**Kick-off: string-handling robot for the solar lay-up station**

The module plants we supply still lift soldered cell strings off the conveyor by hand, and they break cells. We'll build a floor-mounted six-axis robot arm with a suction bar that picks up a string, swings it over the glass and lays it down. Plan for 400 a year.

**Work**
- A string is twelve half-cut cells, each 156.75 x 78.4 mm, with 2 mm gaps. One broken cell must not drop the rest.
- Payload is 12 kg including the tool, because heavier tools will follow. The tool face must take 360 N, the payload at 3 g.
- Reach is 1.49 m from the base axis to the wrist centre.
- The base turns at least 300°. Half a turn with full payload at full reach takes no more than 1.5 s.
- It returns to a taught place within 0.1 mm.

**Station**
- Four M16 bolts on a 300 mm square hold it to the frame.
- Tool face to ISO 9409-1-50-4-M6.
- The existing cabinet holds the drives and supplies 200 V three-phase, 24 V and 5 V. Air is 6 bar.
- Sealing IP54.
- The station's hoist allows 200 kg, tool included.

**Upkeep**
- The arm must hold its pose when power fails, and know its position after four weeks switched off.
- Its cables must be renewable without unbolting it.

**Cost and shop**
- Factory cost aim: €9,000 without the cabinet.
- We're machine builders with a general machining and sheet-metal shop. Tooling must pay for itself within one year's output, and we have no furnace for aluminium.

## Design

### What the swing and the stretch ask for

Two cases size the arm. The first is full stretch: payload, links and drives load the shoulder with an estimated 577 N m, of which the payload is 12 x 9.81 x 1.43 m = 168 N m. Each kilogram at the wrist costs 13 N m there, so weight beyond the elbow matters most.

The second is the half turn. The stretched arm has roughly 75 kg m² about the base. At 200°/s and 12 rad/s² the turn takes 180/200 + 3.5/12 = 1.2 s and needs 900 N m.

### Arm beside the turret, motors near their joints

The axes are 160 mm out and 450 mm up to the shoulder, 614 mm to the elbow, then 140 mm of offset and 700 mm to the wrist centre. Reach is 160 + 614 + √(700² + 140²) = 1,488 mm.

The upper arm hangs on one side of the turret. A fork round the shoulder would need a second bearing and two bores in line, while the reducer already has main bearings made to carry an arm. Their tilting rating must still be checked against most of the half turn's 900 N m.

The wrist motors could sit at the elbow and drive through nested shafts. Moving 1.3 kg and 0.65 kg back by about 0.6 m saves only some 11 N m at the shoulder. It adds bevel gears with backlash and fills the forearm that the cables need. So J5's motor lies in the wrist housing and J6's in the hand.

### Gears chosen for 0.1 mm at 1.49 m

One arc minute of play at the base moves the wrist by 0.43 mm, which rules out ordinary planetary gearboxes. J1 to J3 get cycloidal units, J4 to J6 strain-wave units.

- **J1 and J2** share one 1.8 kW, 6 N m motor and one 121:1 reducer, which keeps the list of costly parts short. Output is 6 x 121 x 0.8 = 580 N m rated and 1,740 peak; the reducer is rated at 784.
- **J3**: 4 x 81 x 0.8 = 259 N m. The payload takes 12 x 9.81 x 0.81 = 95, and about 10 kg of wrist at 0.65 m takes 64. The rest covers the elbow and tube, which lie close to the axis.
- **J4**: a 30:48 spur pair and a 50:1 hollow unit give 70 N m. A bent hand with the payload at the bar's centre, 0.21 m from the axis, asks 25.
- **J5**: a 1:1 toothed belt and an 80:1 unit give 29 N m rated. The same payload asks 25, the hand about 1 more. The drive is limited to the unit's 56 N m.
- **J6**: 0.32 x 50 x 0.75 = 12 N m, 35 peak. A 4 kg bar 1.06 m long has about 0.4 kg m², so it turns briskly.

Every motor has a spring-applied brake and an absolute encoder. Six AA lithium cells back up the encoders. Four weeks at 0.1 mA uses 67 mAh of each, a small part of an AA cell. They sit under their own cover outside the connector box, so the power terminals stay shut when cells are changed.

### Iron below the elbow, aluminium beyond

Base, turret and upper arm are ductile iron. The upper arm in aluminium would relieve the shoulder, but with the same walls it would twist about 2.4 times as far, and base moves do twist it. It is a channel for the harness, with a 6 mm deck that closes the part between its hubs into a box 48 mm deep. By the thin-wall formulas that is tens of times stiffer in twist than the open channel.

Elbow, forearm tube, wrist housing and wrist body are A356. The foundry treats them to T6 before machining, since we have no furnace.

At 400 a year all these are sand castings. Die-casting dies would not pay back in a year, and welded links would cost fitters' hours and distort. Sand asks for draft, cores that can be held and cleared, and 3 mm of stock on most machined faces. Brackets are laser-cut and bent. The battery cover and the small cable guides are printed in nylon, so they need no moulds.

### Fourteen lines past the turning joints

Hollow reducers at J1 to J3 would need bores of about 40 mm for the 36 mm bundle, in larger and dearer units. The cost aim decides for solid reducers and an outside harness.

Inside the base the leads lie flat in two layers and roll in a U of 100 mm radius, eight diameters of the thickest lead. They come up through a gate in the turret, and ten of them run on in a sleeve along the upper arm, with 580 mm of free loop at J2 and 770 mm at J3. Six lines pass through J4's hollow shaft, where 470 mm of straight lead takes ±200°. That is 425° a metre, so these leads must be of a torsion grade.

At J5 the hand motor's leads wind on a drum. The tool's air tube and lead pass J6 in a 500 mm coil.

To renew the harness, the guard, seal and hanger come off the gate. A long driver frees the lower clip through it, and the loop is drawn out upward.

### Holding a string with a broken cell in it

Twelve crossbars at 80.4 mm pitch hang under a slotted 40 mm profile, each with two 20 mm cups. A cell weighs about 5 g, so at 3 g it needs 0.15 N; one cup gives 3 N at only 0.1 bar of vacuum. The cups are therefore chosen for soft contact. Each stem has a flow check valve that is meant to shut an open cup, so that a broken cell doesn't spoil the vacuum for the rest. Crossbars slide to suit other cells.

### Stops

J1 has a sacrificial steel block with polyurethane pads; J2 and J3 have polyurethane buffers. J1's block is to bend over and stop a run at full speed, 0.5 x 75 x 4.15² = 650 J; that must be tested before release. J4 to J6 are limited by the controller alone.

### Building it from the floor up

The base lies on an open stand. The turret, with the J1 reducer fitted, is lowered on and screwed from below, then takes its motors. The upper arm follows, then the elbow, built aside with its J3 and J4 drives. Cable tube and forearm tube come next, then the wrist, also built aside. Covers, grease and calibration finish the robot, and the bar goes on after it is bolted down. J1 to J4 are greased through ports with collared plugs; J1 drains through a tube to the connector plate.

### Check against the brief

- Payload 12 kg: met by calculation for the drives, even for a lasting hold at full stretch with the hand straight out. With the load at the bar's centre, J2 then carries 577 + 1.5 for the harness + 12 x 9.81 x 0.11 = 591 N m. The 580 N m rated allow for the reducer's losses in lifting; at rest these don't burden the motor, and the hold takes 591/121 = 4.9 of its 6 N m. With the flange down, as it works, J2 carries about 565 N m.
- 360 N at the tool face: to be tested. J2 needs 577 - 168 + 360 x 1.43 = 924 of its 1,740 N m peak and J5 about 37 of 56; links and bearings await a load test.
- Reach: met, 1,488 mm, or 1.49 m.
- Base turn: met, 340°.
- Half turn in 1.5 s: met by calculation with the hand down, 1.2 s; J5 then holds 12 x 18 x 0.21 = 45 N m. With the hand bent sideways J5 comes close to its 56 N m even in a turn of 1.4 s, so that pose is to be tested.
- Return within 0.1 mm: to be tested.
- String of twelve: met by pitch and cup count; the behaviour with a broken cell is to be tested.
- Bolts and tool face: met, with four M16 on a 300 mm square and four M6 on a 50 mm circle.
- Supply: met, with 200 V motors, 24 V brakes, 5 V encoders and a 6 mm air line.
- IP54: to be tested. The four 9 mm drains in the base's floor need filter plugs first, and the 10 mm hole round the 8 mm grease tube needs a seal, unless the frame closes the hollow below them.
- 200 kg: met at the 168 kg budget. The castings may add about 12 kg, so the first robot is weighed.
- Pose held without power: to be tested; J2's brake must hold up to 591/121 = 4.9 N m at the motor.
- Position kept for four weeks: met, with 67 mAh used of each cell's roughly 2,400.
- Harness renewal in place: provided for, to be tested.
- €9,000: not costed. Shared drives, solid reducers and sand castings serve it.
- Tooling payback: not costed. Sand patterns and printed parts serve it.

These weak spots stay open. A payload centred far from the flange must move more gently, because J5 is limited to 56 N m: at the bar's centre, 3 g can ask 360 x 0.21 = 76. J5 needs a larger unit, or the buyer must agree to gentler moves. The J2 loop bends on about 94 mm, tight for its sleeve; if the sleeve's least radius is larger, the loop must be lengthened. The J3 loop needs some 435 mm of free room beside the arm's plane, which the buyer has yet to confirm. I accept that the ten screws at the wrist's neck need an angle driver.

One more I don't accept. The J2 and J3 buffers take only a slow run, so their lugs must be inspected after a crash. A lug that breaks lets the loaded arm swing on into someone, so before release both joints must get stops that are tested to catch it from full speed. This need is missed. With roughly 50 kg m² about the shoulder, the stretched arm carries 0.5 x 50 x 4.15² = 430 J at J2's 238°/s. Even spread over a buffer's whole 12 mm that is 36 kN, and the arm's weight and the motor's push come on top. For each joint I still have to work out the energy in the worst pose, the stroke that takes it, and the strength of the lugs and of the castings behind them. The model doesn't have these stops yet; it still shows only the slow-run buffers and their lugs.

design.py (build123d, millimetres) builds the pieces and their assembly, and ends with product, the parts list, where each made piece names the folder of its shop programs. Its other words: bodies: what moves as one, the first standing still; joins: how the copies of a body hold; joints: a tree, each at 0 in the pose drawn; couples: gears, screws, belts and cables; cables: drawn only; order: each copy with the way it comes from, and how far; show: about six seconds of the product at work; stands: false if it is held, hung or bolted down; mounted: what a wall, door or bench holds; part_of: the larger machine; yearly: how many are made in a year; spec: the ratings, loads, sizes and flows of such a product; drives: what moves each axis; tools: tool points with their payload; unit: two parts of one bought reducer or screw. Part 1 of 5:

FILE: design.py
"""Six-axis handling robot, 12 kg and 1.49 m, with a suction bar for strings of solar cells."""

import functools
import math
from typing import NamedTuple

from build123d import *


# ---------------------------------------------------------------- kinds of machined feature
class Holes(NamedTuple):
    """Like holes in a face whose z points out of the metal. kind: drill, tap, ream or sink (flat bottom). over: metal above the face. fine: the pitch of a fine thread."""
    face: Plane
    spots: list
    kind: str
    d: float
    depth: float
    over: float = 0
    fine: float = 0


class Bore(NamedTuple):
    """A stepped bore, (diameter, depth) from the mouth inward, each step with a lead-in. rough: the diameter as cast. sealed: an O-ring enters it."""
    face: Plane
    steps: list
    rough: float = 0
    sealed: bool = False


class Flat(NamedTuple):
    """A milled face: size is (length, width) with corners of radius r, or a diameter. hollow: the diameter within which no metal stands."""
    face: Plane
    size: tuple | float
    r: float
    stock: float
    hollow: float = 0


class Clip(NamedTuple):
    """A rubber-lined P-clip. reach: from its axis to its screw."""
    bore: float
    band: float
    width: float
    reach: float
    screw: int

    @property
    def r(self):
        return self.bore / 2 + self.band


X, Y, Z = Vector(1, 0, 0), Vector(0, 1, 0), Vector(0, 0, 1)
UP, DOWN = (Align.CENTER, Align.CENTER, Align.MIN), (Align.CENTER, Align.CENTER, Align.MAX)


def facing(origin, out, along=None):
    return Plane(origin, x_dir=along or (Y if abs(Vector(out).X) > 0.9 else X), z_dir=out)


def flipped(plane):
    return Plane(plane.origin, x_dir=plane.x_dir, z_dir=-plane.z_dir)


def polar(r, angle):
    return r * math.cos(math.radians(angle)), r * math.sin(math.radians(angle))


def ring(count, circle):
    return [polar(circle / 2, 360 * (k + 0.5) / count) for k in range(count)]


def corners(x, y):
    return [(x, y), (-x, y), (-x, -y), (x, -y)]


def notch(mouth, length, depth, over=0):
    """One of an axis's two zero notches, along the x of its face; at zero a gauge key drops into both."""
    return Flat(mouth.offset(-depth), (length, NOTCH), NOTCH / 2, depth + over)


def dowel_seat(face, spot, size):
    """The hole into which half of a dowel is pressed."""
    return Holes(face, [spot], "ream", size[0] - PRESS, size[1] / 2)


def grease_port(face, spots, depth):
    """A port for a collared plug, which seals on the face."""
    return Holes(face, spots, "tap", GREASE_PLUG[0], depth, fine=GREASE_PITCH)


def plug_seat(port):
    """The spot face of a grease port in a face that stays as cast."""
    return Holes(port.face, port.spots, "sink", GREASE_COLLAR[0] + 3, 0, STOCK + 1)


def gland_section(angle):
    """The section so many degrees round the conduit gland's bend, in the frame of its flange; z points toward the sleeve."""
    return Rot(0, 0, GLAND_AIM) * Pos(GLAND_R, 0, ENTRY_FLANGE[1]) * Rot(0, angle, 0) * Pos(-GLAND_R, 0, 0) * Rot(0, 0, -GLAND_AIM)


# ---------------------------------------------------------------- standards
PITCH = {3: 0.5, 4: 0.7, 5: 0.8, 6: 1, 8: 1.25, 10: 1.5, 12: 1.5, 14: 2, 16: 2}  # M12 is the fine thread of a cable gland
TAP_DRILL = {3: 2.5, 4: 3.3, 5: 4.2, 6: 5, 8: 6.8, 10: 8.5, 12: 10.5, 14: 12}
CLEAR = {3: 3.4, 4: 4.5, 5: 5.5, 6: 6.6, 8: 9, 10: 11, 14: 15.5, 16: 18}
HEAD = {3: 5.5, 4: 7, 5: 8.5, 6: 10, 8: 13, 10: 16, 14: 21, 16: 24}  # ISO 4762
SOCKET = {3: 2.5, 4: 3, 5: 4, 6: 5, 8: 6, 10: 8, 14: 12, 16: 14}
KEY = {8: (3, 1.2), 11: (4, 1.5), 14: (5, 2), 16: (5, 2), 19: (6, 2.5), 45: (8, 3)}  # DIN 6885: width, height over the shaft
KEY_ROOF = 0.3
CLINCH = {4: (5.4, 7.9), 5: (6.4, 8.7)}  # self-clinching nuts: shank and body
WASHER = {5: (5.3, 10, 1), 6: (6.4, 12, 1.6), 16: (17, 30, 3)}  # ISO 7089
PLAY = 0.04  # comes off every spigot and keyed shaft
PRESS = 0.02  # comes off the bores of press fits
LEAD_IN = 0.5
DIAMOND_LAND, DIAMOND_FLANK = 0.25, 30  # of a diamond pin: its lands as a share of the diameter, and the angle of its flanks
ORING_LEAD_IN = (2, 30)  # length, angle to the axis
NOTCH = 4
STOCK, SPOT_STOCK = 3, 2  # on the machined faces of castings, and on their spot faces
DRAFT = 2
HARNESS_CLIP, TWIST_CLIP, LEAD_CLIP = Clip(36, 2, 15, 25, 5), Clip(14, 2, 15, 15, 4), Clip(9.5, 1.5, 10, 11, 4)

# ---------------------------------------------------------------- axes and pose
SHOULDER_OUT, SHOULDER_UP = 160, 450
UPPER_ARM = 614
ELBOW_OFFSET = 140
FOREARM = 700
FLANGE_OUT = 100
BASE_FRONT = 180  # the base looks away from its connector box
POSE = {"J1": -127, "J2": 20, "J3": 27, "J4": 0, "J5": 43, "J6": 52}
LIMITS = {"J1": (-170, 170), "J2": (-90, 155), "J3": (-145, 85), "J4": (-200, 200), "J5": (-135, 135), "J6": (-360, 360)}

WORLD = Pos(0, 0, 23)  # the base's bolts reach so far into the station's frame
TURRET = WORLD * Rot(0, 0, BASE_FRONT + POSE["J1"])
ARM = TURRET * Pos(SHOULDER_OUT, 0, SHOULDER_UP) * Rot(0, POSE["J2"], 0)
ELBOW = ARM * Pos(0, 0, UPPER_ARM) * Rot(0, POSE["J3"], 0)
WRIST = ELBOW * Pos(FOREARM, 0, ELBOW_OFFSET)
HAND = WRIST * Rot(0, POSE["J5"], 0)
TOOL = Pos((HAND * Pos(FLANGE_OUT, 0, 0)).position) * Rot(0, 0, BASE_FRONT + POSE["J1"] - POSE["J6"])


# ---------------------------------------------------------------- servo motors: z = 0 is the flange, the shaft points to -z
class Motor(NamedTuple):
    size: float
    plate: float
    circle: float
    screw: int
    pilot: float
    spigot: float
    shaft: int
    shaft_length: float
    length: float
    cap: float
    cap_d: float  # 0: the cap has the frame's section
    across_corners: float
    watts: int
    torque: float  # rated; the peak is three times as much
    rpm: int  # at most
    grams: int


MOTOR_110 = Motor(110, 12, 130, 8, 95, 5, 19, 55, 195, 47, 84, 124, 1800, 6, 5000, 8600)
MOTOR_90 = Motor(90, 10, 100, 6, 80, 3, 16, 35, 189, 50, 0, 108, 1000, 4, 4000, 5600)
MOTOR_J4 = Motor(60, 7, 70, 5, 50, 3, 14, 30, 104, 24, 0, 72, 400, 1.27, 6500, 1700)
MOTOR_J5 = Motor(60, 7, 70, 4, 50, 3, 11, 25, 76, 20, 0, 72, 200, 0.64, 6500, 1300)
MOTOR_J6 = Motor(40, 5, 46, 4, 30, 2.5, 8, 20, 84, 20, 0, 48, 100, 0.32, 6500, 650)
CAP_DISH, CAP_SCREWS, CAP_SCREW = (26, 0.5), ring(4, 66), 3  # on the round caps of the two largest motors
POWER_SOCKET, ENCODER_SOCKET = 140, 226  # along the three large motors
PLUG_D, PLUG_RISE, PLUG_LENGTH = 22, 20, 72
FLAT_PLUG = (24, 14, 11)  # of the J4 and J5 motors
LEAD_BOOT = (5.8, 13, 16)  # height, width, length: where the J6 motor's own two leads leave its frame
INLINE_PLUGS, INLINE_LUG = [(36, 12, 8), (28, 10, 7)], (10, 2)  # at the ends of those leads, for power and for the encoder; neither fits the other's socket


# ---------------------------------------------------------------- reducers: z = 0 is the output face, z runs toward the motor
class Cycloid(NamedTuple):
    flange: float
    pilot: float
    carrier: float
    lip: float
    seat: float
    length: float
    case_circle: float
    case_screw: int
    out_circle: float
    out_screw: int
    hub: float
    seal: float
    motor_at: float
    gear_screw: tuple
    dowel: tuple  # diameter, length
    dowel_at: tuple
    oring: int
    ratio: int
    grams: int


class Wave(NamedTuple):
    output: float
    body: float
    flange: float
    pilot: float
    cup: float
    start: float
    lip: float
    seat: float
    length: float
    case_holes: tuple  # count, circle, screw
    out_holes: tuple
    dowel: tuple
    dowel_at: tuple
    shaft: int
    shaft_end: float
    hollow: float
    ratio: int
    grams: int


CYCLOID_80 = Cycloid(189, 160, 140, 13, 37, 74, 175, 8, 90, 14, 32, 47, 137, (6, 35), (8, 20), (52, 0), 155, 121, 9300)
CYCLOID_42 = Cycloid(159, 136, 118, 12, 31, 65, 147, 6, 70, 10, 28, 42, 136, (5, 60), (6, 16), (42, 0), 130, 81, 6300)
CASE_SCREWS, CASE_THREAD, CARRIER_SCREWS, CARRIER_SPIGOT, CARRIER_ROOM = 16, 19, 6, 3, 2
GREASE_PLUG, GREASE_PITCH, GREASE_COLLAR = (8, 8), 1, (12, 4)  # M8x1 to ISO 9974: thread and its length; diameter and height of the collar
BLANKING_PLUG = (8, 8)
SEAL_WIDTH, SEAL_DEPTH, SEAL_FLOOR, SEAL_TIGHT = 7, 22, 8, 0.2
ORING_CORD, ORING_GROOVE, ORING_AT = 2, (2.7, 1.6), 8
WAVE_J4 = Wave(110, 120, 142, 120, 82, 4, 18, 35, 50, (12, 132, 5), (12, 100, 5), (5, 12), (-50, 0), 45, 78, 36, 50, 4100)
WAVE_J5 = Wave(52, 64, 82, 36, 44, 5, 21, 29, 30, (8, 73, 4), (8, 32, 4), (4, 10), (20, 0), 11, 46, 0, 80, 700)
WAVE_J6 = Wave(50, 63, 79, 48, 44, 2, 12, 27, 30, (6, 71, 4), (6, 27, 5), (4, 10), (-19, 0), 8, 33, 0, 50, 680)


class DriveSeat(NamedTuple):
    """What a housing offers a cycloidal reducer on one side and its motor on the other.
    The datum is bored through the wall between them along with the reducer's pilot; the motor's side is probed in it, and so runs true within 0.02."""
    case_face: Flat
    case_bore: Bore
    case_taps: Holes
    datum: Bore
    motor_face: Flat
    motor_bore: Bore
    motor_taps: Holes


def drive_seat(drive, gear, motor, case_reach, motor_reach, cutter):
    case, top = flipped(drive.offset(gear.seat)), drive.offset(gear.motor_at)
    return DriveSeat(
        Flat(case, case_reach, cutter, STOCK + 1, gear.pilot - 8),
        Bore(case, [(gear.pilot, gear.length - gear.seat + CARRIER_ROOM)], gear.pilot - 2 * STOCK, sealed=True),
        Holes(case, ring(CASE_SCREWS, gear.case_circle), "tap", gear.case_screw, CASE_THREAD),
        Bore(flipped(top.offset(-SEAL_DEPTH - SEAL_FLOOR)), [(gear.hub + 6, SEAL_DEPTH + SEAL_FLOOR)], gear.hub),
        Flat(top, motor_reach, cutter, STOCK + 3, motor.pilot - 8),
        Bore(top, [(motor.pilot, motor.spigot + 2), (gear.seal, SEAL_DEPTH)], gear.hub + 6),
        Holes(top, ring(4, motor.circle), "tap", motor.screw, 2 * motor.screw))


class CarrierSeat(NamedTuple):
    """What a link offers a reducer's carrier. Grease goes in on the motor's side, passes the gears and leaves by the drain."""
    face: Flat
    recess: Bore
    spots: Holes
    holes: Holes
    dowel: Holes
    drain: Holes


def carrier_seat(drive, gear, grip, reach, cutter):
    top, back = drive.offset(CARRIER_SPIGOT), flipped(drive.offset(-grip))
    spots = ring(CARRIER_SCREWS, gear.out_circle)
    return CarrierSeat(
        Flat(top, reach, cutter, STOCK + 1, gear.carrier - 8),
        Bore(top, [(gear.carrier, CARRIER_SPIGOT)]),
        Holes(back, spots + [(0, 0)], "sink", HEAD[gear.out_screw] + 3, 0, STOCK + 1),
        Holes(back, spots, "drill", CLEAR[gear.out_screw], grip + 1),
        dowel_seat(drive, gear.dowel_at, gear.dowel),
        grease_port(back, [(0, 0)], grip + 3))


J1_DRIVE = facing((0, 0, 161), Z)  # in the base's frame and the turret's
J2_Y, J3_Y = -87, -128  # the carriers' faces
J2_DRIVE = facing((SHOULDER_OUT, J2_Y, SHOULDER_UP), Y)  # in the turret's frame
J3_DRIVE = facing((0, J3_Y, 0), Y)  # in the elbow's frame
J2_CARRIER, J3_CARRIER = facing((0, J2_Y, 0), Y), facing((0, J3_Y, UPPER_ARM), Y)  # in the upper arm's frame
BUFFER_D, BUFFER_HEIGHT, BUFFER_STUD = 20, 12, (6, 10)


# ---------------------------------------------------------------- harness
class Lead(NamedTuple):
    """at: its place in the round bundle, outward and upward as that lies on the base's floor."""
    d: float
    at: tuple


SLEEVE, SLEEVE_SQUEEZED = 36, 33
# The leads are of a grade for constant flexing and twisting; the six that pass through J4 are rated for 270 degrees either way on 0.5 m
LEADS = {"J1 power": Lead(12, (8.4, -7.4)), "J2 power": Lead(12, (-3.8, -10.5)), "J3 power": Lead(10, (4, 3.3)), "J2 encoder": Lead(8, (-5.1, 0)), "J1 encoder": Lead(8, (-12.4, -4.4)),
         "J4 power": Lead(7, (13.6, 1.3)), "J5 power": Lead(6, (11.7, 8.1)), "J6 power": Lead(5, (6.4, 11.1)), "air": Lead(6, (1.1, 14.2)), "tool": Lead(4, (-1.1, 9)),
         "J4 encoder": Lead(6, (-5.4, 13.1)), "J5 encoder": Lead(5, (-5.8, 7)), "J6 encoder": Lead(5, (-10.7, 10.1)), "J3 encoder": Lead(7, (-13.1, 3.9))}
BAND, BAND_R = [list(LEADS)[:5], list(LEADS)[5:]], 155  # in the J1 loop they lie side by side in two layers, from this radius inward
POTTING = (HARNESS_CLIP.bore + 0.2, 26)  # a collar poured round the leads wherever the bundle is clamped or sealed
LEAD_GRIP = 0.5  # comes off what grips a lead

# ---------------------------------------------------------------- base
FOOT, FOOT_THICK, FOOT_CORNER, BOLT_SQUARE = 370, 16, 28, 300
WALL_FOOT_R, WALL_TOP_R, WALL_INSIDE_R, BASE_TOP = 173, 169, 160, 222
FLOOR = (6, 18)
RELIEF_R = 148
PEDESTAL_R, PEDESTAL_WALL, PEDESTAL_CEILING = (90, 78), 11, 139
BOSS_HALF, BOSS_END, BOSS_TOP, BOSS_WALL, BOSS_CORNER = 113, 180, 174, 11, 16  # the frame under the connector box, at the sizes of the box's inside
FRAME_PLAY, FRAME_GAP, FRAME_SILL = 0.3, 4, 26  # the frame's milled sides and its cast roof stay so far inside the box
WINDOW, WINDOW_Z = (110, 56), 54
STOP_LUG = (165, 228, 36, 180, 205)  # from, to, half width, underside, top
STOP_X, STOP_SCREWS = 205, [(0, 23), (0, -23)]
ZERO_RIB = (10, 2)
FELT = (161, 6, 5)  # inner radius, width, free height
CLIP_ANGLE, CLIP_R = -35, 120  # the fixed end of the J1 loop
CLIP_AT = Rot(0, 0, CLIP_ANGLE) * Pos(CLIP_R + HARNESS_CLIP.reach, 0, FLOOR[1])
FLOOR_COLLAR = Plane(CLIP_AT * facing((-HARNESS_CLIP.reach, 0, HARNESS_CLIP.r), -Y).location)
# The loop runs clockwise from there, on pads and along a film; the gaps between the pads leave the drains open
SLIDE_PAD, SLIDE_THICK, SLIDE_AT = (106, BAND_R, 40), 1, [67.5 + 45 * k for k in range(5)]  # radii and angle
WALL_FILM, WALL_FILM_AT = (0.5, 190, 250), -170  # thickness, height, angle
LEDGE = (148, 156)
BOARD_SIZE, BOARD_THICK, BOARD_HOLES = (124, 76), 2, corners(58, 30)
STANDOFF, PILLAR = (4.2, 6), 18
CELL, CELL_HOLDER, CELL_AT = (14.3, 50.3), (17, 57, 13), [(18 * k - 45, 8) for k in range(6)]  # AA
BOARD_PLUG_AT, CELL_PEGS = (0, -32), [(-6, -23.25), (6, 23.25)]
HOOD_FRONT, HOOD_BOTTOM, HOOD_TOE = 135, 18, 8
HOOD_SCREW_X, HOOD_SCREW_Z = 144, (46, 80, 114, 148)

FOOT_TOP = facing((0, 0, FOOT_THICK), Z)
FOOT_FACE = Flat(facing((0, 0, 0), -Z), (FOOT + 130, FOOT + 20), 31.5, STOCK + 1)
RIM_FACE = Flat(facing((0, 0, BASE_TOP), Z), 2 * WALL_TOP_R + 24, 31.5, STOCK + 1, 2 * WALL_INSIDE_R - 8)
BOLT_SPOTS = Holes(FOOT_TOP.offset(-2), corners(BOLT_SQUARE / 2, BOLT_SQUARE / 2), "sink", 32, 0, 3)
BOLT_HOLES = Holes(FOOT_FACE.face, BOLT_SPOTS.spots, "drill", CLEAR[16], FOOT_THICK + 1)
DOWEL_HOLES = Holes(FOOT_FACE.face, corners(112, BOLT_SQUARE / 2), "ream", 12, FOOT_THICK + 1)
JACK_HOLES = Holes(FOOT_FACE.face, corners(134, 172) + [(-165, 124), (-165, -124)], "tap", 10, FOOT_THICK + 3)
DRAIN_HOLES = Holes(facing((0, 0, FLOOR[1]), Z), ring(4, 250), "drill", 9, FLOOR[1])
ZERO_RIB_NOTCH = notch(facing((-WALL_TOP_R - 3.5, 0, BASE_TOP), Z), 9, 8)
GREASE_TUBE, GREASE_WAY_AT = 8, Rot(0, 0, 14) * Pos(PEDESTAL_R[0], 0, 38)  # leads the J1 drain to the connector plate
GREASE_WAY = Holes(Plane(GREASE_WAY_AT * Rot(0, 90, 0)), [(0, 0)], "drill", GREASE_TUBE + 2, PEDESTAL_WALL + 4)
PEDESTAL_SEAT = carrier_seat(J1_DRIVE, CYCLOID_80, 20, 2 * PEDESTAL_R[1] + 8, 8)
CLIP_TAP = Holes(Plane(CLIP_AT), [(0, 0)], "tap", HARNESS_CLIP.screw, 8)  # a long driver reaches it through the turret's gate
STOP_FACE = Flat(facing((STOP_X, 0, STOP_LUG[4]), Z), (52, 124), 10, STOCK + 1)
STOP_TAPS = Holes(STOP_FACE.face, STOP_SCREWS, "tap", 10, 28)
HOOD_SEAT = (66, 156)
HOOD_SEATS = [Flat(facing((HOOD_FRONT - 2 + HOOD_SEAT[0] / 2, side * (BOSS_HALF - FRAME_PLAY), HOOD_BOTTOM - 1 + HOOD_SEAT[1] / 2), Y * side), HOOD_SEAT, 10, STOCK + 1) for side in (1, -1)]
HOOD_TAPS = [Holes(facing((0, side * (BOSS_HALF - FRAME_PLAY), 0), Y * side), [(HOOD_SCREW_X, -side * z) for z in HOOD_SCREW_Z], "tap", 4, 7) for side in (1, -1)]
BASE_EARTH_TAP = Holes(facing((BOSS_END, 0, WINDOW_Z), X), [(BOSS_HALF - BOSS_WALL / 2 - 1, 0)], "tap", 5, 10)

# ---------------------------------------------------------------- connector box and J1 stop
SHEET, HOOD_LIP, HOOD_HOLE = 2, 20, 5
FOAM_STRIP = (8, 6)  # seals the roof and the floor on the cast frame
LID_LEAN = 8
LID = facing((266, 0, 97), Vector(polar(1, LID_LEAN)[0], 0, polar(1, LID_LEAN)[1]))  # x across, y up the slope
LID_SIZE, FLOOR_FLANGE = (2 * (BOSS_HALF + SHEET), 160), 11
LID_FOAM, LID_SPACER, SPACER_GRIP = 3, (4.3, 8, 2), 0.3  # the spacers set the foam's squeeze, and its holes grip them
LID_LUGS, LID_LUG_R = [(0, side * (LID_SIZE[1] / 2 - 10)) for side in (1, -1)], 8  # for a screw in the middle of each long edge
LID_SCREWS = corners(BOSS_HALF - 10, 46) + LID_LUGS
SOCKET_AT, SOCKET_SIZES = [(-56, -4), (18, -4)], [(66, 83), (86, 103)]  # heavy-duty connectors, 10 B for signals and 16 B for power: length of the cut-out, span of the screws
SOCKET_WIDTHS = (36, 32, 43)  # cut-out, screws, housing
LID_HOLES = Holes(LID, LID_SCREWS, "drill", CLINCH[4][0], SHEET + 1)
RIM_HOLES = LID_HOLES._replace(face=Plane.XY)
SOCKET_HOLES = Holes(facing((0, 0, SHEET), Z), [(x + u, y + v) for (x, y), (_, span) in zip(SOCKET_AT, SOCKET_SIZES) for u, v in corners(SOCKET_WIDTHS[1] / 2, span / 2)], "drill", CLINCH[4][0], SHEET + 1)
AIR_INLET_AT, EARTH_AT, INLET = (74, 26), (74, -30), (14, 12, 19, 14)  # the inlet's thread, its length, hexagon and height
GREASE_OUTLET_AT, DRAIN_FITTING, EARTH_NUT = (-19, -52), (GREASE_PLUG[0], 8, 14, 22), (6, 10, 5.2)
# The encoders' cells sit outside the box, on its far side, under a cover of their own; their board shuts the slot through which it is plugged
BOARD_SEAT = facing((209, BOSS_HALF + SHEET, 91), Y, -Z)
STANDOFF_HOLES, BOARD_SLOT = Holes(BOARD_SEAT, BOARD_HOLES, "drill", STANDOFF[0], SHEET + 1), (38, 12)
BATTERY_ROOM = (BOARD_SIZE[0] + 2, BOARD_SIZE[1] + 2, STANDOFF[1] - SHEET + BOARD_THICK + PILLAR)  # the pillars carry the cover, and so set the foam's squeeze
BATTERY_RIM, BATTERY_WALL, SEALING_WASHER = 4, 2.5, (3.2, 7, 0.5)
RATING_PLATE, RATING_AT = (74, 48, 0.8), (203, 122)
# The pads take a slow run against the stop. From full speed (650 J) the soft blade bends over by some 45 degrees at 30 kN, and the block is then renewed.
STOP_BLOCK, STOP_FOOT, STOP_BLADE, STOP_PAD_Z = (40, 68, 52), 12, 16, 38
STOP_PAD = (25, 6, 6, 7)  # diameter, height, stud and its length
STOP_SHOULDERS = [Flat(facing((0, side * (STOP_BLADE / 2 + 16), STOP_FOOT), Z), (STOP_BLOCK[0] + 48, 32), 8, STOP_BLOCK[2] - STOP_FOOT) for side in (1, -1)]
STOP_HOLES = Holes(facing((0, 0, STOP_FOOT), Z), STOP_SCREWS, "drill", CLEAR[10], STOP_FOOT + 1)
STOP_PAD_TAP = Holes(facing((0, STOP_BLADE / 2, STOP_PAD_Z), Y), [(0, 0)], "tap", STOP_PAD[2], STOP_BLADE + 2)

# ---------------------------------------------------------------- turret
DISC_R, DISC_UNDER, DISC_CEILING, DISC_TOP = 171, 226, 232, 244
HUB_R = 99
COLLAR_R, COLLAR_WALL, COLLAR_FLOOR = 92, 9, 284
COLLAR_RIM = [(-96, 294), (-60, 303), (-30, 330), (-5, 366), (25, 404), (62, 432)]  # x, z
BARREL_R, BARREL_END, MOTOR_BOSS_R = 98, 18, 76
COLUMN = [(72, 238), (164, 238), (246, 408), (160, 450), (72, 420)]  # x, z
COLUMN_POCKET, COLUMN_HALF, COLUMN_WEB = [(100, 262), (158, 262), (196, 340), (100, 356)], 46, 7
TOP_PAD = (40, 552)  # width, top
GATE_PAD, GATE_PAD_TOP, GATE_SLOT, GATE_X = (-172, -108, 66), 248, (48, 64), -133
DOG_UNDER, DOG_END, DOG_HALF = 230, 222, 16
DOG = [(WALL_INSIDE_R - 2, DOG_UNDER), (DOG_END, DOG_UNDER), (DOG_END, 260), (190, 304), (150, 304)]  # x, z; its gusset runs into the column
LUG_END = 130
REAR_LUG, FRONT_LUG = (50, 80, 316, 345), (102, 128, 236, 280)  # x from, to, z from, to
BUFFER_Y = -119
SHELF = 243
LEAD_BRACKET_AT = Pos(70, 118, SHELF)
TURRET_CLAMP_AT = Pos(-86, -112, SHELF) * Rot(0, 0, 40)
BRACKET_SCREWS = [(17, 10), (17, -10)]
GUARD_SCREWS = [(-140, 39), (-140, -39)]
GATE_SEAL, GATE_SEAL_SQUEEZED, GATE_SEAL_BACK = 3, 2.5, -165
# The moving end of the J1 loop hangs in the gate
HANGER_CLIP_AT, HANGER_TONGUE = facing((-150, 18, GATE_PAD_TOP - 10), X), (-16, 26, 18)  # the tongue: y from, to, and its drop
HANGER_HOLE = Holes(HANGER_CLIP_AT, [(0, 0)], "drill", CLINCH[5][0], SHEET + 1)
GATE_COLLAR = facing(HANGER_CLIP_AT.from_local_coords((-HARNESS_CLIP.reach, 5, HARNESS_CLIP.r)), Z, -X)

J1_SEAT = drive_seat(J1_DRIVE, CYCLOID_80, MOTOR_110, 2 * HUB_R + 12, (119, 119), 25)
J2_SEAT = drive_seat(J2_DRIVE, CYCLOID_80, MOTOR_110, 2 * BARREL_R + 4, 2 * MOTOR_BOSS_R + 6, 25)
SKIRT_FACE = Flat(facing((0, 0, DISC_UNDER), -Z), 2 * DISC_R + 8, 8, STOCK + 1, 2 * WALL_INSIDE_R - 3)  # runs on the felt
TOP_FACE = Flat(facing((SHOULDER_OUT, -16, TOP_PAD[1]), Z), (TOP_PAD[0] + 120, 90), 25, STOCK + 3)
GATE_FACE = Flat(facing((-142, 0, GATE_PAD_TOP), Z), (76, 180), 10, 14)
GATE_WAY = Flat(facing((GATE_X, 0, DISC_UNDER - 1), Z), GATE_SLOT, 10, GATE_PAD_TOP - DISC_UNDER + 1)
SHELVES = [Flat(Plane(LEAD_BRACKET_AT * Pos(13, 0, 0)), (40, 56), 5, 22), Flat(Plane(TURRET_CLAMP_AT * Pos(12, 0, 0)), (38, 48), 5, 22)]
SHELF_TAPS = [Holes(Plane(at), BRACKET_SCREWS, "tap", 5, 13) for at in (LEAD_BRACKET_AT, TURRET_CLAMP_AT)]
GUARD_TAPS = Holes(facing((0, 0, GATE_PAD_TOP), Z), GUARD_SCREWS, "tap", 5, 10)
SPARE_TAPS = Holes(GUARD_TAPS.face, [(-148, 56), (-148, -56)], "tap", 8, 9)
DISC_HOLES = Holes(facing((0, 0, DISC_TOP + 3), Z), [(15, 148), (15, -148), (128, 72), (-84, 122)], "tap", BLANKING_PLUG[0], 19, 3)  # take the fixture's screws, and are then plugged
ZERO_TAPS = Holes(facing((SHOULDER_OUT, -40, TOP_PAD[1]), Z), [(8, 0), (-8, 0)], "tap", 4, 8)
J2_GREASE = grease_port(facing((SHOULDER_OUT, 0, TOP_PAD[1]), Z), [(0, 6), (0, -12)], 35)
DOG_NOTCH = notch(facing(((DISC_R + DOG_END) / 2 + 3, 0, DOG_UNDER), -Z), DOG_END - DISC_R + 2, 4, 1)
J1_GREASE = grease_port(facing((0, 0, COLLAR_FLOOR - SPOT_STOCK), Z), [(0, 68), (0, -68)], 20)
J2_BUFFER_TAPS = [Holes(facing(((REAR_LUG[0] + REAR_LUG[1]) / 2, BUFFER_Y, REAR_LUG[3]), Z), [(0, 0)], "tap", BUFFER_STUD[0], 13),
                  Holes(facing((FRONT_LUG[1], BUFFER_Y, FRONT_LUG[3] - 13), X), [(0, 0)], "tap", BUFFER_STUD[0], 13)]
BUFFER_SEATS = [Flat(facing((x, BUFFER_Y + 12, z), -Y), size, 8, LUG_END + BUFFER_Y + 13)
                for x, z, size in (((REAR_LUG[0] + REAR_LUG[1]) / 2, REAR_LUG[3] + 8, (50, 16)), (FRONT_LUG[1] + 8, FRONT_LUG[3] - 11, (16, 42)))]

# ---------------------------------------------------------------- brackets
PLATE, BEND = 3, 3
GUARD = (-177, -105, 46, 34, 42)  # back, front, half width, apron's half width and drop
LEAD_BRACKET = (28, 44, 112, 60)  # foot, width, height, top
CLAMP_FOOT, CLAMP_WIDTH, CLAMP_HEIGHT, CLAMP_AXIS = 26, 36, 76, 42
SADDLE_THICK, SADDLE_WIDTH, SADDLE_SCREW = 1.5, 22, 27
TONGUE_ANGLE, TONGUE, TONGUE_WIDTH, TONGUE_FOOT, TONGUE_SADDLE = 45, 100, 80, 30, 84
TONGUE_SCREWS = [(-18, 28), (-18, -28)]
ZERO_PLATE = (28, 48)

# ---------------------------------------------------------------- upper arm: z runs from J2 to J3
ARM_R = (92, 80)
ARM_BACK, ARM_PARTING, ARM_FLOOR, ARM_WALL = -110, -115, -117, 7
ARM_EDGE = [(-100, -140), (-28, -168), (36, -194), (110, -208), (280, -212), (420, -216), (490, -210), (581, -191), (702, -166)]  # z, y of the walls' crown
ARM_HUB_R = (88, 72)
ARM_RELIEF_R, ARM_RELIEF, ARM_END_FLOOR = 138, -127, -143
# Between its hubs the arm is a cored box, which the J1 moves twist; the harness lies on its deck
ARM_DECK, ARM_DECK_THICK, ARM_BOX_START, ARM_BOX_END_R = -158, 6, 100, ARM_RELIEF_R + 6
ARM_WINDOWS, ARM_WINDOW = (175, 365), 54  # where the core's prints lie
ARM_BOSSES, ARM_BOSS_TOP = (104, 270, 436), -160
ARM_LUG = (24, 108, 134, -82)  # width, from, to, face
ARM_BUFFER_R, ARM_BUFFER_LUG = 100, (24, 26, -100)
ARM_CLAMPS = [Plane((0, ARM_BOSS_TOP, z + way * 18), x_dir=Z * way, z_dir=-Y) for z, way in ((ARM_BOSSES[0], -1), (ARM_BOSSES[2], 1))]

J2_HUB = carrier_seat(J2_CARRIER, CYCLOID_80, 28, 2 * ARM_HUB_R[0] + 4, 4)
J3_HUB = carrier_seat(J3_CARRIER, CYCLOID_42, 13, 2 * ARM_HUB_R[1] + 4, 4)
ARM_CLAMP_SPOTS = [Holes(at, TONGUE_SCREWS, "sink", 26, 0, STOCK + 1) for at in ARM_CLAMPS]
ARM_CLAMP_TAPS = [Holes(at, TONGUE_SCREWS, "tap", 6, 13) for at in ARM_CLAMPS]
ARM_EARTH = facing((-40, ARM_BOSS_TOP, ARM_BOSSES[1]), -Y)
ARM_EARTH_SPOT, ARM_EARTH_TAP = Holes(ARM_EARTH, [(0, 0)], "sink", 26, 0, STOCK + 1), Holes(ARM_EARTH, [(0, 0)], "tap", 5, 10)
ARM_DRAINS = Holes(facing((0, ARM_BACK, 0), Y), [(x, -z) for x in (50, -50) for z in (150, 400)], "drill", 9, ARM_BACK - ARM_DECK + 1)
J3_BUFFER_SEATS = [facing((way * ARM_BUFFER_LUG[0] / 2, -113, UPPER_ARM - ARM_BUFFER_R), X * way) for way in (-1, 1)]
J3_BUFFER_TAP = Holes(J3_BUFFER_SEATS[0], [(0, 0)], "tap", BUFFER_STUD[0], ARM_BUFFER_LUG[0] + 2)
ARM_NOTCHES = [notch(facing((0, face, z), Y, Z), 34, 3, 1) for face, z in ((ARM_LUG[3], (ARM_LUG[1] + ARM_LUG[2]) / 2), (ARM_BUFFER_LUG[2], UPPER_ARM - ARM_BUFFER_R))]  # J2, J3

# ---------------------------------------------------------------- elbow: x runs along the forearm
GEAR_MODULE, PINION_TEETH, WHEEL_TEETH, BACKLASH = 1.5, 30, 48, 0.08
J4_MOTOR_Z = ELBOW_OFFSET + GEAR_MODULE * (PINION_TEETH + WHEEL_TEETH) / 2
ELBOW_BACK, ELBOW_FRONT, ELBOW_WALL = -70, 135, 8
ELBOW_ROWS = [(ELBOW_BACK - STOCK, 68, 50), (0, 78, 53), (ELBOW_FRONT + STOCK, 74, 48)]  # x, radius about J4, radius about its motor
BULKHEAD = (74, 89)
ELBOW_HUB_R, ELBOW_HUB_END = 82, -52
ELBOW_BLOCK = 50
J3_STOPS = (LIMITS["J3"][0] - 2, LIMITS["J3"][1] + 1)  # where the elbow's two lugs lie flat on the buffers
ELBOW_LUG, ELBOW_LUG_END = [(0, 84), (0, 111), (20, 104), (20, 76)], -123  # its section: from the buffer's tip, and from J3
ENTRY, ENTRY_D, ENTRY_FLANGE = facing((44, -80, ELBOW_OFFSET), -Y), 44, (52, 4)
OUTLET_AT, OUTLET_SLEEVE = (-8, 112), 30
OUTLET_LEADS, GROMMET_LIP, GROMMET_TIGHT = {"J3 power": -6, "J3 encoder": 7}, 3, 1.2  # their heights in the grommet
WRIST_LEADS = dict(zip(("J6 power", "air", "tool", "J5 encoder", "J5 power", "J6 encoder"), ring(6, 12)))  # their places round the J4 axis
ENTRY_RISE = 2  # of these six in the gland
ENTRY_LEADS = {lead: (-y, z + ENTRY_RISE) for lead, (y, z) in WRIST_LEADS.items()} | {"J3 power": (0, -12.5), "J3 encoder": (-10.5, -8), "J4 power": (8.5, 11), "J4 encoder": (-7, 12.5)}
GLAND_ANGLE, GLAND_R, GLAND_WALL, GLAND_SOCKET = 90, 36, 3, (46, 30)  # the gland's bend, and its socket's diameter and length
GLAND_AIM = 30  # above the forearm's axis: the gland points away from J3, which keeps the loop open at both ends of the range
ENTRY_COLLAR = Plane(ENTRY.location * gland_section(GLAND_ANGLE)).offset(POTTING[1] / 2)  # fills the sleeve's end in the gland
J4_DRIVE = facing((ELBOW_FRONT + WAVE_J4.seat, 0, ELBOW_OFFSET), -X, Z)
J4_MOTOR = facing((BULKHEAD[0], 0, J4_MOTOR_Z), -X, Z)
GUIDE_TUBE, GUIDE_BORE, J4_RING = 34, 28, 20
GASKET, GASKET_SQUEEZED = 1.5, 1.2  # by 1.5 N m on M4 screws and 2.3 N m on M5
ELBOW_COVER_SCREWS = [(0, 241)] + [(side * y, z) for side in (1, -1) for y, z in ((34, 92), (59, 152), (43, 203))]

J3_SEAT = drive_seat(J3_DRIVE, CYCLOID_42, MOTOR_90, 2 * ELBOW_HUB_R + 4, (126, 112), 20)
ENTRY_FACE = Flat(ENTRY.shift_origin(ENTRY.origin + X * 4), (60, 80), 8, STOCK + 1)
ENTRY_BORE = Bore(ENTRY, [(ENTRY_D, 30)])
ENTRY_TAPS = Holes(ENTRY, corners(21, 21)[1::2], "tap", 4, 7.2)
J4_FACE = Flat(facing((ELBOW_FRONT, 0, ELBOW_OFFSET + 16), X, Z), (290, 170), 25, STOCK + 3)
J4_BORE = Bore(flipped(J4_DRIVE.offset(WAVE_J4.seat)), [(WAVE_J4.pilot, J4_RING)], WAVE_J4.pilot - 2 * STOCK)
J4_TAPS = Holes(J4_BORE.face, ring(*WAVE_J4.case_holes[:2]), "tap", WAVE_J4.case_holes[2], 15)
J4_SEAL_BORE = Bore(facing((BULKHEAD[1], 0, ELBOW_OFFSET), X), [(47, 9), (40, 18)], 34)
ELBOW_BACK_FACE = Flat(facing((ELBOW_BACK, 0, ELBOW_OFFSET + 42), -X, -Z), (252, 160), 25, STOCK + 1)
J4_MOTOR_FACE = Holes(J4_MOTOR, corners(13, 13), "sink", 44, 0, STOCK + 1)
J4_MOTOR_BORE = Holes(J4_MOTOR, [(0, 0)], "sink", MOTOR_J4.pilot, BULKHEAD[1] - BULKHEAD[0] + 1)
J4_MOTOR_TAPS = Holes(J4_MOTOR, ring(4, MOTOR_J4.circle), "tap", MOTOR_J4.screw, 10.5)
ELBOW_COVER = facing((ELBOW_BACK, 0, 0), -X, -Y)  # y is the elbow's z
ELBOW_COVER_TAPS = Holes(ELBOW_COVER, ELBOW_COVER_SCREWS, "tap", 5, 11)
J4_GREASE = grease_port(facing((BULKHEAD[0] - STOCK + SPOT_STOCK, 0, ELBOW_OFFSET), -X), [(40, 12), (-40, 12)], 19)
HUB_HOLES = Holes(J3_SEAT.case_face.face, [polar(76, angle) for angle in (157.5, 247.5, 337.5)], "drill", 6.8, 50)  # take the fixture's screws
ELBOW_NOTCHES = [notch(facing(J3_SEAT.case_face.face.origin - Z * (ELBOW_HUB_R + 2.5), -Y, Z), 9, 8), notch(facing((ELBOW_FRONT, 0, ELBOW_OFFSET + 88), X, Z), 30, 3)]  # J3, J4
ELBOW_GREASE = [grease_port(facing((0, ELBOW_HUB_END - 1.5, -63), Y), [(0, 0)], 11), grease_port(facing((ELBOW_HUB_R - SPOT_STOCK, -63, 0), X), [(0, 0)], 22),
                grease_port(facing((ELBOW_FRONT, 16, 220), X), [(0, 0)], J4_RING + 2)]  # J3 twice, J4

# turned pieces: (diameter, height at which the step ends) outside and inside
PINION = [(28, 11), (GEAR_MODULE * (PINION_TEETH + 2), 25)], [(MOTOR_J4.shaft, 25)]
WHEEL = [(60, 12), (GEAR_MODULE * (WHEEL_TEETH + 2), 24)], [(WAVE_J4.shaft, 24)]
PINION_AT = flipped(J4_MOTOR.offset(-6)).location * Rot(0, 0, 180 / PINION_TEETH)
WHEEL_AT = J4_DRIVE.offset(WAVE_J4.shaft_end - WHEEL[0][1][1]).location
PINION_TAP = Holes(facing((0, PINION[0][0][0] / 2, 5.5), Y), [(0, 0)], "tap", 4, 9)
WHEEL_TAP = Holes(facing((0, WHEEL[0][0][0] / 2, 6), Y), [(0, 0)], "tap", 5, 10)
GUIDE_LENGTH, GUIDE_COLLAR, GUIDE_FLANGE = 94, 12, (62, 4)  # the collar centres the cable tube in the J4 flexspline
SEAL_LEAD_IN = (4.5, 20)  # length and angle, to DIN 3760: the tube enters its lip seal 30.7 across
GUIDE = [(GUIDE_TUBE, GUIDE_LENGTH - GUIDE_COLLAR, SEAL_LEAD_IN), (WAVE_J4.hollow - PLAY, GUIDE_LENGTH), (GUIDE_FLANGE[0], GUIDE_LENGTH + GUIDE_FLANGE[1])], [(GUIDE_BORE, GUIDE_LENGTH + GUIDE_FLANGE[1])]
GUIDE_ORING, GUIDE_GROOVE, GUIDE_GROOVE_AT = (33, 1.5), (33.6, 2), GUIDE_LENGTH - 7  # bore and cord; root and width
GUIDE_HOLES = Holes(facing((0, 0, GUIDE[0][-1][1]), Z), ring(4, 52), "drill", CLEAR[4], GUIDE_FLANGE[1] + 1)
GUIDE_TAPS = Holes(facing((0, 0, 0), -Z), GUIDE_HOLES.spots, "tap", 4, 9)
LINER_BORE, LINER_OUT, LINER_ROOM = 24, 1.5, 5  # the liner stands out of the tube's mouth; its collar lies in the room between tube and forearm
LINER_NECK = LINER_OUT + GUIDE[0][-1][1]
LINER = [(GUIDE_BORE - 0.2, LINER_NECK), (44, LINER_NECK + LINER_ROOM - 0.2)], [(LINER_BORE, LINER_NECK + LINER_ROOM - 0.2)]

# The clip that holds the wrist's leads on the J4 axis, where their twist begins
TWIST_CLIP_AT = facing((30, TWIST_CLIP.reach, ELBOW_OFFSET - TWIST_CLIP.r), Z, Y)
CLIPPED_LEADS = dict(zip(WRIST_LEADS, [(4.3, 2.5), (-0.5, 4.5), (-4.8, 2.6), (-4.7, -1.7), (-0.3, -4.5), (4.5, -2.3)]))  # it squeezes them against each other
TWIST_SEAT = Holes(facing((BULKHEAD[0] - STOCK + SPOT_STOCK, 9, 113), -X, -Y), [(0, 0)], "sink", 44, 0, STOCK + 1)
TWIST_TAPS = Holes(TWIST_SEAT.face, [(7, -7), (-7, -7)], "tap", 4, 9.5)
TWIST_BRACKET, TWIST_HOLE = (26, 99), Holes(TWIST_CLIP_AT, [(0, 0)], "drill", CLINCH[4][0], SHEET + 1)  # width, lower edge

# ---------------------------------------------------------------- forearm tube: z = 0 is the J4 output
NECK_X = -185  # from the wrist centre
TUBE_LENGTH = FOREARM + NECK_X - ELBOW_FRONT - WAVE_J4.seat
TUBE_R, TUBE_WALL = (44, 35), 7
TUBE_FLANGES = (118, 13), (92, 9)  # diameter, thickness; a straight driver passes the front one to the screws of the rear one
TUBE_RIM, TUBE_SPIGOT = 3, (56, 4)
TUBE_BORE = 40
BUSH, BUSH_SEAT, BUSH_HOLES = (45, 12), (44, 10), ring(6, 28)  # diameter and length, free and in the tube's nose, where the wrist squeezes it
TUBE_REAR_HOLES = Holes(facing((0, 0, 0), -Z), ring(*WAVE_J4.out_holes[:2]), "drill", CLEAR[5], TUBE_FLANGES[0][1] + 1)
TUBE_FRONT_HOLES = Holes(facing((0, 0, TUBE_LENGTH), Z), ring(10, 82), "drill", CLEAR[5], TUBE_FLANGES[1][1] + 1)
TUBE_AT = Plane(J4_DRIVE.origin, x_dir=Y, z_dir=X).location
NECK_DOWEL_AT = (-41, 0)
TUBE_DOWELS = [holes._replace(spots=[spot], kind="ream", d=WAVE_J4.dowel[0] - PRESS)
               for holes, spot in ((TUBE_REAR_HOLES, (WAVE_J4.dowel_at[1], -WAVE_J4.dowel_at[0])), (TUBE_FRONT_HOLES, NECK_DOWEL_AT))]
TUBE_NOTCH = notch(facing((0, TUBE_FLANGES[0][0] / 2, 5), Y, Z), 24, 3)

# ---------------------------------------------------------------- wrist housing: the origin is the wrist centre
FORK_R, FORK_BACK, FORK_CORNER = 50, -172, 20
FORK_HALF, FORK_GAP, FORK_ROOT, FORK_WALL, ROOT_WALL = 60, 47, -67, 7, 5.5
FORK_APEX = 8  # the root's wedge is cut back so far for the tail of the wrist body
NECK_R = 47
NECK_FLARE = 66  # the neck opens so wide toward the motor, for the leads to fan out
BELT_CENTRES = 130
MOTOR_WINDOW = (70, 64)
CABLE_SLOT = (-177, 16)  # from, height
COVER_DEPTH, COVER_WALL, COVER_SLOPE, COVER_ROUND, COVER_LAND = 30, 4, 14, 12, 9
COVER_SCREWS = [(x, side * z) for side in (1, -1) for x, z in ((-28, 43), (-94, 43), (-157, 41))]
J5_DRIVE = facing((0, WAVE_J5.lip - FORK_HALF, 0), -Y)
J5_MOTOR = facing((-BELT_CENTRES, -FORK_HALF, 0), Y)
FORK_SIDES = [facing((0, side * FORK_HALF, 0), Y * side) for side in (-1, 1)]  # belt side, cable side

J5_CLOCK = 22.5  # the reducer's case is turned so far that no screw head lies under a strand of the belt
BEARING_61908, BEARING_Y = (40, 62, 12), 48  # sealed on both sides; tight on the stub, and free to slide in the fork
MOTOR_PLATE, MOTOR_PLATE_EAR, MOTOR_PLATE_SCREWS, SLOT_TRAVEL = (62, 62, 5), (34, 88), corners(8, 38), 3
MOTOR_PLATE_TAPS = Holes(facing((0, 0, MOTOR_PLATE[2]), Z), ring(4, MOTOR_J5.circle), "tap", MOTOR_J5.screw, MOTOR_PLATE[2] + 2)
PULLEY_TEETH, BELT_PITCH, BELT_WIDTH, BELT_BACK, BELT_Y = 24, 5, 9, 1.6, -78  # HTD 5M
PULLEY_D, PULLEY_GROOVE, PULLEY_FLARE, PULLEY_TIP = 37.05, (1.65, 2.2), 6, 0.5  # HTD 5M groove: its radius and depth, the angle of its flanks, the radius of its tips
PULLEY = [(42, 1.5), (PULLEY_D, 12.5)], [(MOTOR_J5.shaft, 12.5)]
PULLEY_MIDDLE = 7
PULLEY_TAP = Holes(facing((PULLEY_D / 2, 0, PULLEY_MIDDLE), X), [(0, 0)], "tap", 3, 12.5)

FORK_FACES = [Flat(at.shift_origin(at.origin + X * -60), (340, 130), 25, STOCK + 3) for at in FORK_SIDES]
FORK_BORES = [Bore(at, [(d, FORK_HALF - FORK_GAP + 1)]) for at, d in zip(FORK_SIDES, (WAVE_J5.body, BEARING_61908[1]))]  # bored in line
FORK_TAPS = [Holes(Plane(FORK_SIDES[0].location * Rot(0, 0, J5_CLOCK)), ring(*WAVE_J5.case_holes[:2]), "tap", 4, 15), Holes(FORK_SIDES[1], [polar(37.5, angle) for angle in (-90, 0, 90)], "tap", 4, 15)]  # of the reducer, of the tray
COVER_TAPS = [Holes(at, COVER_SCREWS, "tap", 4, 7.5) for at in FORK_SIDES]
PLATE_TAPS = Holes(flipped(J5_MOTOR), MOTOR_PLATE_SCREWS, "tap", 4, 8.8)
NECK_FACE = Flat(facing((NECK_X, 0, 0), -X), (230, 120), 25, STOCK + 3)
NECK_BORE = Bore(NECK_FACE.face, [(TUBE_SPIGOT[0], TUBE_SPIGOT[1] + 1)], TUBE_BORE)
NECK_TAPS = Holes(NECK_FACE.face, TUBE_FRONT_HOLES.spots, "tap", 5, 12.5)
NECK_DOWEL = Holes(NECK_FACE.face, [NECK_DOWEL_AT], "ream", WAVE_J4.dowel[0], WAVE_J4.dowel[1] / 2 + 1)
FORK_NOTCH = notch(facing((FORK_R + 2.5, FORK_HALF, 0), Y), 9, FORK_HALF - FORK_GAP + 1)
# The tool's air and its lead plug in on the roof, outside the hand's swing: thread, hexagon, height of the nose, its length, bore
OUTLETS = [(12, 15, 13, 22, 6), (8, 11, 22, 22, 4)]
OUTLET_FINE = (1.5, 1)  # pitches: M12x1.5 for the air fitting, M8x1 for the socket to IEC 61076-2-104
OUTLET_PITCH, OUTLET_PAD, OUTLET_RISE = 20, (42, 22), 1  # their sealing rings lie on a milled pad, which stands so high over the roof
OUTLET_FACE = Flat(facing((-140, 41, FORK_R + OUTLET_RISE), Z), (OUTLET_PAD[0] + 108, 50), 25, STOCK + 1)
OUTLET_TAPS = [Holes(facing(OUTLET_FACE.face.origin + X * way * OUTLET_PITCH / 2, Z, Y), [(0, 0)], "tap", size[0], FORK_WALL + OUTLET_RISE + 4, fine=fine) for way, size, fine in zip((-1, 1), OUTLETS, OUTLET_FINE)]
# Under the left cover the J6 leads wind on a drum as J5 turns, and roll in a U along a tray, which takes up the 127 mm that 270 degrees give back.
# Places are in the plane of the fork's side, heights over it
J6_LEAD = LEADS["J6 power"].d
DRUM_R, DRUM_RIM, LEAD_BEND = 27, 30, 3 * J6_LEAD  # the leads' middle line, on the drum and in the U; the flanges; bends that don't move
DRUM_WRAP = 10  # degrees that are left on the drum at the lower end of J5's range
TRAY_FLOOR, TRAY_TOP, TRAY_WALL = (6, 8), 19.5, 2
TRAY_ENDS, TRAY_WINDOW = (-154, -130), (-106, 0, -21, 9)  # of the floor and of the walls
TRAY_CLIP = (-56, DRUM_R - LEAD_CLIP.reach)
TRAY_CLIP_TAP = Holes(FORK_SIDES[1], [TRAY_CLIP], "tap", 4, 8)
INLINE_AT = [(-80, -14), (-80, -1)]
INLINE_TAPS = Holes(FORK_SIDES[1], [(x, y + side * INLINE_LUG[0]) for (x, y), side in zip(INLINE_AT, (-1, 1))], "tap", 3, 7.5)
COVER_FACE = Flat(facing((-59, 0, 0), -Z), (340, 130), 25, STOCK + 1)
COVER_SINKS = [Holes(facing((0, 0, COVER_LAND), Z), [s for s in COVER_SCREWS if (s[0] < -BELT_CENTRES) == corner], "sink", d, 0, COVER_DEPTH - COVER_LAND) for corner, d in ((False, 8), (True, 10))]
COVER_HOLES = Holes(COVER_SINKS[0].face, COVER_SCREWS, "drill", CLEAR[4], COVER_LAND + 1)
COVER_CLIP_TAP, COVER_BOSS = Holes(facing((-60, 0, COVER_DEPTH), Z, Y), [(0, 0)], "tap", 4, 7.6), (12, 18)  # for the tool's lines; the boss's diameter and underside

# ---------------------------------------------------------------- wrist body: x runs to the flange
BODY_BACK, BODY_SEAT, BODY_FRONT = -64, 48, 83
BODY_OUTLINE, BODY_ROUND = [(BODY_BACK, 35), (24, 41), (58, 43.5), (BODY_FRONT + STOCK, 43)], 14  # x, radius
BODY_HALF, CHEEK_R, BODY_ROOM = 42, 34, (54, -59)
BOOT_WAY = (-46, 30, 18)  # the cored channel for the motor's leads: from, height over the axis, width
MOTOR_RELIEF = (58, 13)  # bored behind the seat, round the motor's flange and its screws
STUB_FLANGE, STUB_BORE, STUB_LENGTH = (60, 4), 28, 25  # the stub turns with the wrist body and leads the J6 leads out to their drum
STUB_SEAT = facing((0, BODY_HALF - STUB_FLANGE[1], 0), Y)
STUB = [(STUB_FLANGE[0] - PLAY, STUB_FLANGE[1]), (44, BEARING_Y - STUB_SEAT.origin.Y), (BEARING_61908[0] + PRESS / 2, STUB_LENGTH)], [(STUB_BORE, STUB_LENGTH)]
STUB_TAPS = Holes(STUB_SEAT, [polar(26.5, angle) for angle in (50, 130, 225, 315)], "tap", 4, 9.5)  # uneven, so that the stub goes on one way only
STUB_HOLES = Holes(Plane.XY.offset(STUB_FLANGE[1]), STUB_TAPS.spots, "drill", CLEAR[4], STUB_FLANGE[1] + 1)
DRUM_TAPS = Holes(Plane(Pos(0, 0, STUB_LENGTH) * Rot(0, 0, DRUM_WRAP - LIMITS["J5"][0] - 90)), [polar(17, angle) for angle in (0, 130, 230)], "tap", 3, 8)  # its x points to the mouth of the drum's slot
J6_PLATE = [(WAVE_J6.flange - PLAY, 10)], [(MOTOR_J6.pilot, 6.5), (WAVE_J6.pilot, 10)]
J6_DRIVE = facing((BODY_SEAT + J6_PLATE[0][0][1] + WAVE_J6.seat, 0, 0), -X)
J6_MOTOR = facing((BODY_SEAT, 0, 0), -X)
J6_HUB_TAP = Holes(facing((-8, 0, WAVE_J6.seat + 3), -X), [(0, 0)], "tap", 3, 5)
KEY_HOLE_PLUG, KEY_HOLE_SUNK = (3, 4), 0.5  # shuts the grease in again; its face lies so far under the plate's rim
J6_KEY_HOLE = Holes(facing((-WAVE_J6.flange / 2, 0, 7), -X), [(0, 0)], "drill", TAP_DRILL[KEY_HOLE_PLUG[0]], 25)  # lets a key reach the hub's set screw
J6_KEY_TAP = J6_KEY_HOLE._replace(kind="tap", d=KEY_HOLE_PLUG[0], depth=5.5)
J6_PLATE_HOLES = Holes(facing((0, 0, 0), -Z), ring(*WAVE_J6.case_holes[:2]), "drill", CLEAR[4], 11)
J6_PLATE_TAPS = Holes(J6_PLATE_HOLES.face, ring(4, MOTOR_J6.circle)[::2], "tap", MOTOR_J6.screw, 12)

CHEEK_FACES = [Flat(facing((0, side * BODY_HALF, 0), Y * side), 2 * CHEEK_R + 4, 10, STOCK + 1) for side in (-1, 1)]
CHEEK_BORES = [Bore(CHEEK_FACES[0].face, [(WAVE_J5.output, BODY_HALF + J5_DRIVE.origin.Y)]), Bore(CHEEK_FACES[1].face, [STUB_FLANGE, (42, 28)], 36)]
CHEEK_DATUM = Holes(facing(J5_DRIVE.origin, -Y), [(0, 0)], "ream", 12, 15)  # cut with the reducer's recess; the stub's side is probed in it
CHEEK_SINKS = Holes(facing((0, -30, 0), Y), ring(*WAVE_J5.out_holes[:2]), "sink", 8, 0, 14)
CHEEK_HOLES = Holes(facing(J5_DRIVE.origin, -Y), CHEEK_SINKS.spots, "drill", CLEAR[4], 10)
CHEEK_DOWEL = dowel_seat(CHEEK_HOLES.face, WAVE_J5.dowel_at, WAVE_J5.dowel)
BODY_NOTCHES = [notch(facing((BODY_FRONT - 14, side * (BODY_HALF + 1), 0), Y * side), 38, 1.5, 1) for side in (-1, 1)]  # J6, J5
NOSE_FACE = Flat(facing((BODY_FRONT, 0, 0), X), (196, 96), 25, STOCK + 1)
NOSE_BORE = Bore(NOSE_FACE.face, [(WAVE_J6.flange, BODY_FRONT - BODY_SEAT), (MOTOR_RELIEF[0], BODY_FRONT - BODY_SEAT + MOTOR_RELIEF[1])], BODY_ROOM[0])
NOSE_TAPS = Holes(flipped(J6_MOTOR), J6_PLATE_HOLES.spots, "tap", 4, 12)
# An arm on a lug of the nose holds the tool's lines outside the cover, away from the fork
NOSE_LUG = (68, 18, 43.5)  # from x, from z, to y and z
LINE_ARM_TAPS = Holes(NOSE_FACE.face, [(37, 28), (28, 37)], "tap", 4, 10.5)
LINE_ARM, LINE_ARM_FOOT = (14, 104), [(35, 0), (43, 0), (43, 31), (31, 43), (22, 43), (22, 34), (35, 12)]  # width and end; y, z
LINE_CLIP_AT = facing((96, FORK_HALF + GASKET_SQUEEZED + COVER_DEPTH, 0), Y, Z)
LINE_ARM_HOLE = Holes(LINE_CLIP_AT, [(0, 0)], "drill", CLINCH[4][0], PLATE + 1)

# tool flange to ISO 9409-1-50-4-M6; z = 3 is the J6 output
FLANGE_THICK = FLANGE_OUT - J6_DRIVE.origin.X
ISO_RIM, ISO_RECESS, ISO_CIRCLE, FLANGE_WEB = 63, 31.5, 50, FLANGE_THICK - 6
FLANGE = [(18 - PLAY, 3), (ISO_RIM, 3 + FLANGE_THICK)], [(12, 3 + FLANGE_WEB), (ISO_RECESS, 3 + FLANGE_THICK)]
FLANGE_TOP = facing((0, 0, FLANGE[0][1][1]), Z)
FLANGE_TAPS = Holes(FLANGE_TOP, ring(4, ISO_CIRCLE), "tap", 6, FLANGE_THICK + 2)
FLANGE_DOWEL = Holes(FLANGE_TOP, [(ISO_CIRCLE / 2, 0)], "ream", 6, 8)
FLANGE_SINKS = Holes(FLANGE_TOP.offset(4 - FLANGE_THICK), ring(*WAVE_J6.out_holes[:2]), "sink", HEAD[5] + 1, 0, FLANGE_THICK - 4)
FLANGE_HOLES = Holes(FLANGE_SINKS.face, FLANGE_SINKS.spots, "drill", CLEAR[5], 8)
FLANGE_PIN = Holes(FLANGE_TOP, [WAVE_J6.dowel_at], "ream", WAVE_J6.dowel[0] - PRESS, FLANGE_THICK + 1)  # clocks the flange on its reducer
FLANGE_NOTCH = notch(FLANGE_TOP.shift_origin(FLANGE_TOP.origin + Y * (ISO_RIM / 2 + 2.5)).rotated((0, 0, 90)), 9, 6)

# ---------------------------------------------------------------- suction bar: z = 0 is the tool flange
ADAPTER, ADAPTER_SPIGOT, POST_D, POST_LENGTH = (80, 72, 10), 4, 18, 70
POSTS = corners(30, 26)
POST = [(POST_D, POST_LENGTH)], []
POST_TAPS = [Holes(facing((0, 0, z), out), [(0, 0)], "tap", 6, 14) for z, out in ((0, -Z), (POST_LENGTH, Z))]
ADAPTER_HOLES = Holes(Plane.XY, POSTS + FLANGE_TAPS.spots, "drill", CLEAR[6], ADAPTER[2] + 1)
ADAPTER_DOWEL = Holes(Plane.XY, FLANGE_DOWEL.spots, "ream", 6 - PRESS, ADAPTER[2] + 1)
CARRIER_PLATE, CARRIER_TONGUE, CARRIER_SCREWS_X = (110, *ADAPTER[1:]), (8, 2), (-47, -29, 29, 47)  # the tongue lies in the bar's slot
CARRIER_UNDER = facing((0, 0, -CARRIER_PLATE[2]), -Z)
CARRIER_HOLES = Holes(CARRIER_UNDER, POSTS + [(x, 0) for x in CARRIER_SCREWS_X], "drill", CLEAR[6], CARRIER_PLATE[2] + 1, CARRIER_TONGUE[1])
CARRIER_RELIEFS = Holes(CARRIER_UNDER, CARRIER_HOLES.spots[len(POSTS):], "sink", CARRIER_TONGUE[0] + 2, 0, CARRIER_TONGUE[1])
CARRIER_SHOULDERS = [Flat(CARRIER_UNDER.shift_origin(CARRIER_UNDER.origin + Y * side * (CARRIER_TONGUE[0] / 2 + 18)), (CARRIER_PLATE[0] + 48, 36), 10, CARRIER_TONGUE[1]) for side in (1, -1)]
BAR, BAR_LENGTH = 40, 1060  # slot 8 profile
BAR_SLOT, BAR_LIP, BAR_CHAMBER, BAR_SLOT_DEPTH, BAR_CORE = 8.2, 4.3, 20, 12.2, 6.8
BAR_TOP = -2 * ADAPTER[2] - POST_LENGTH
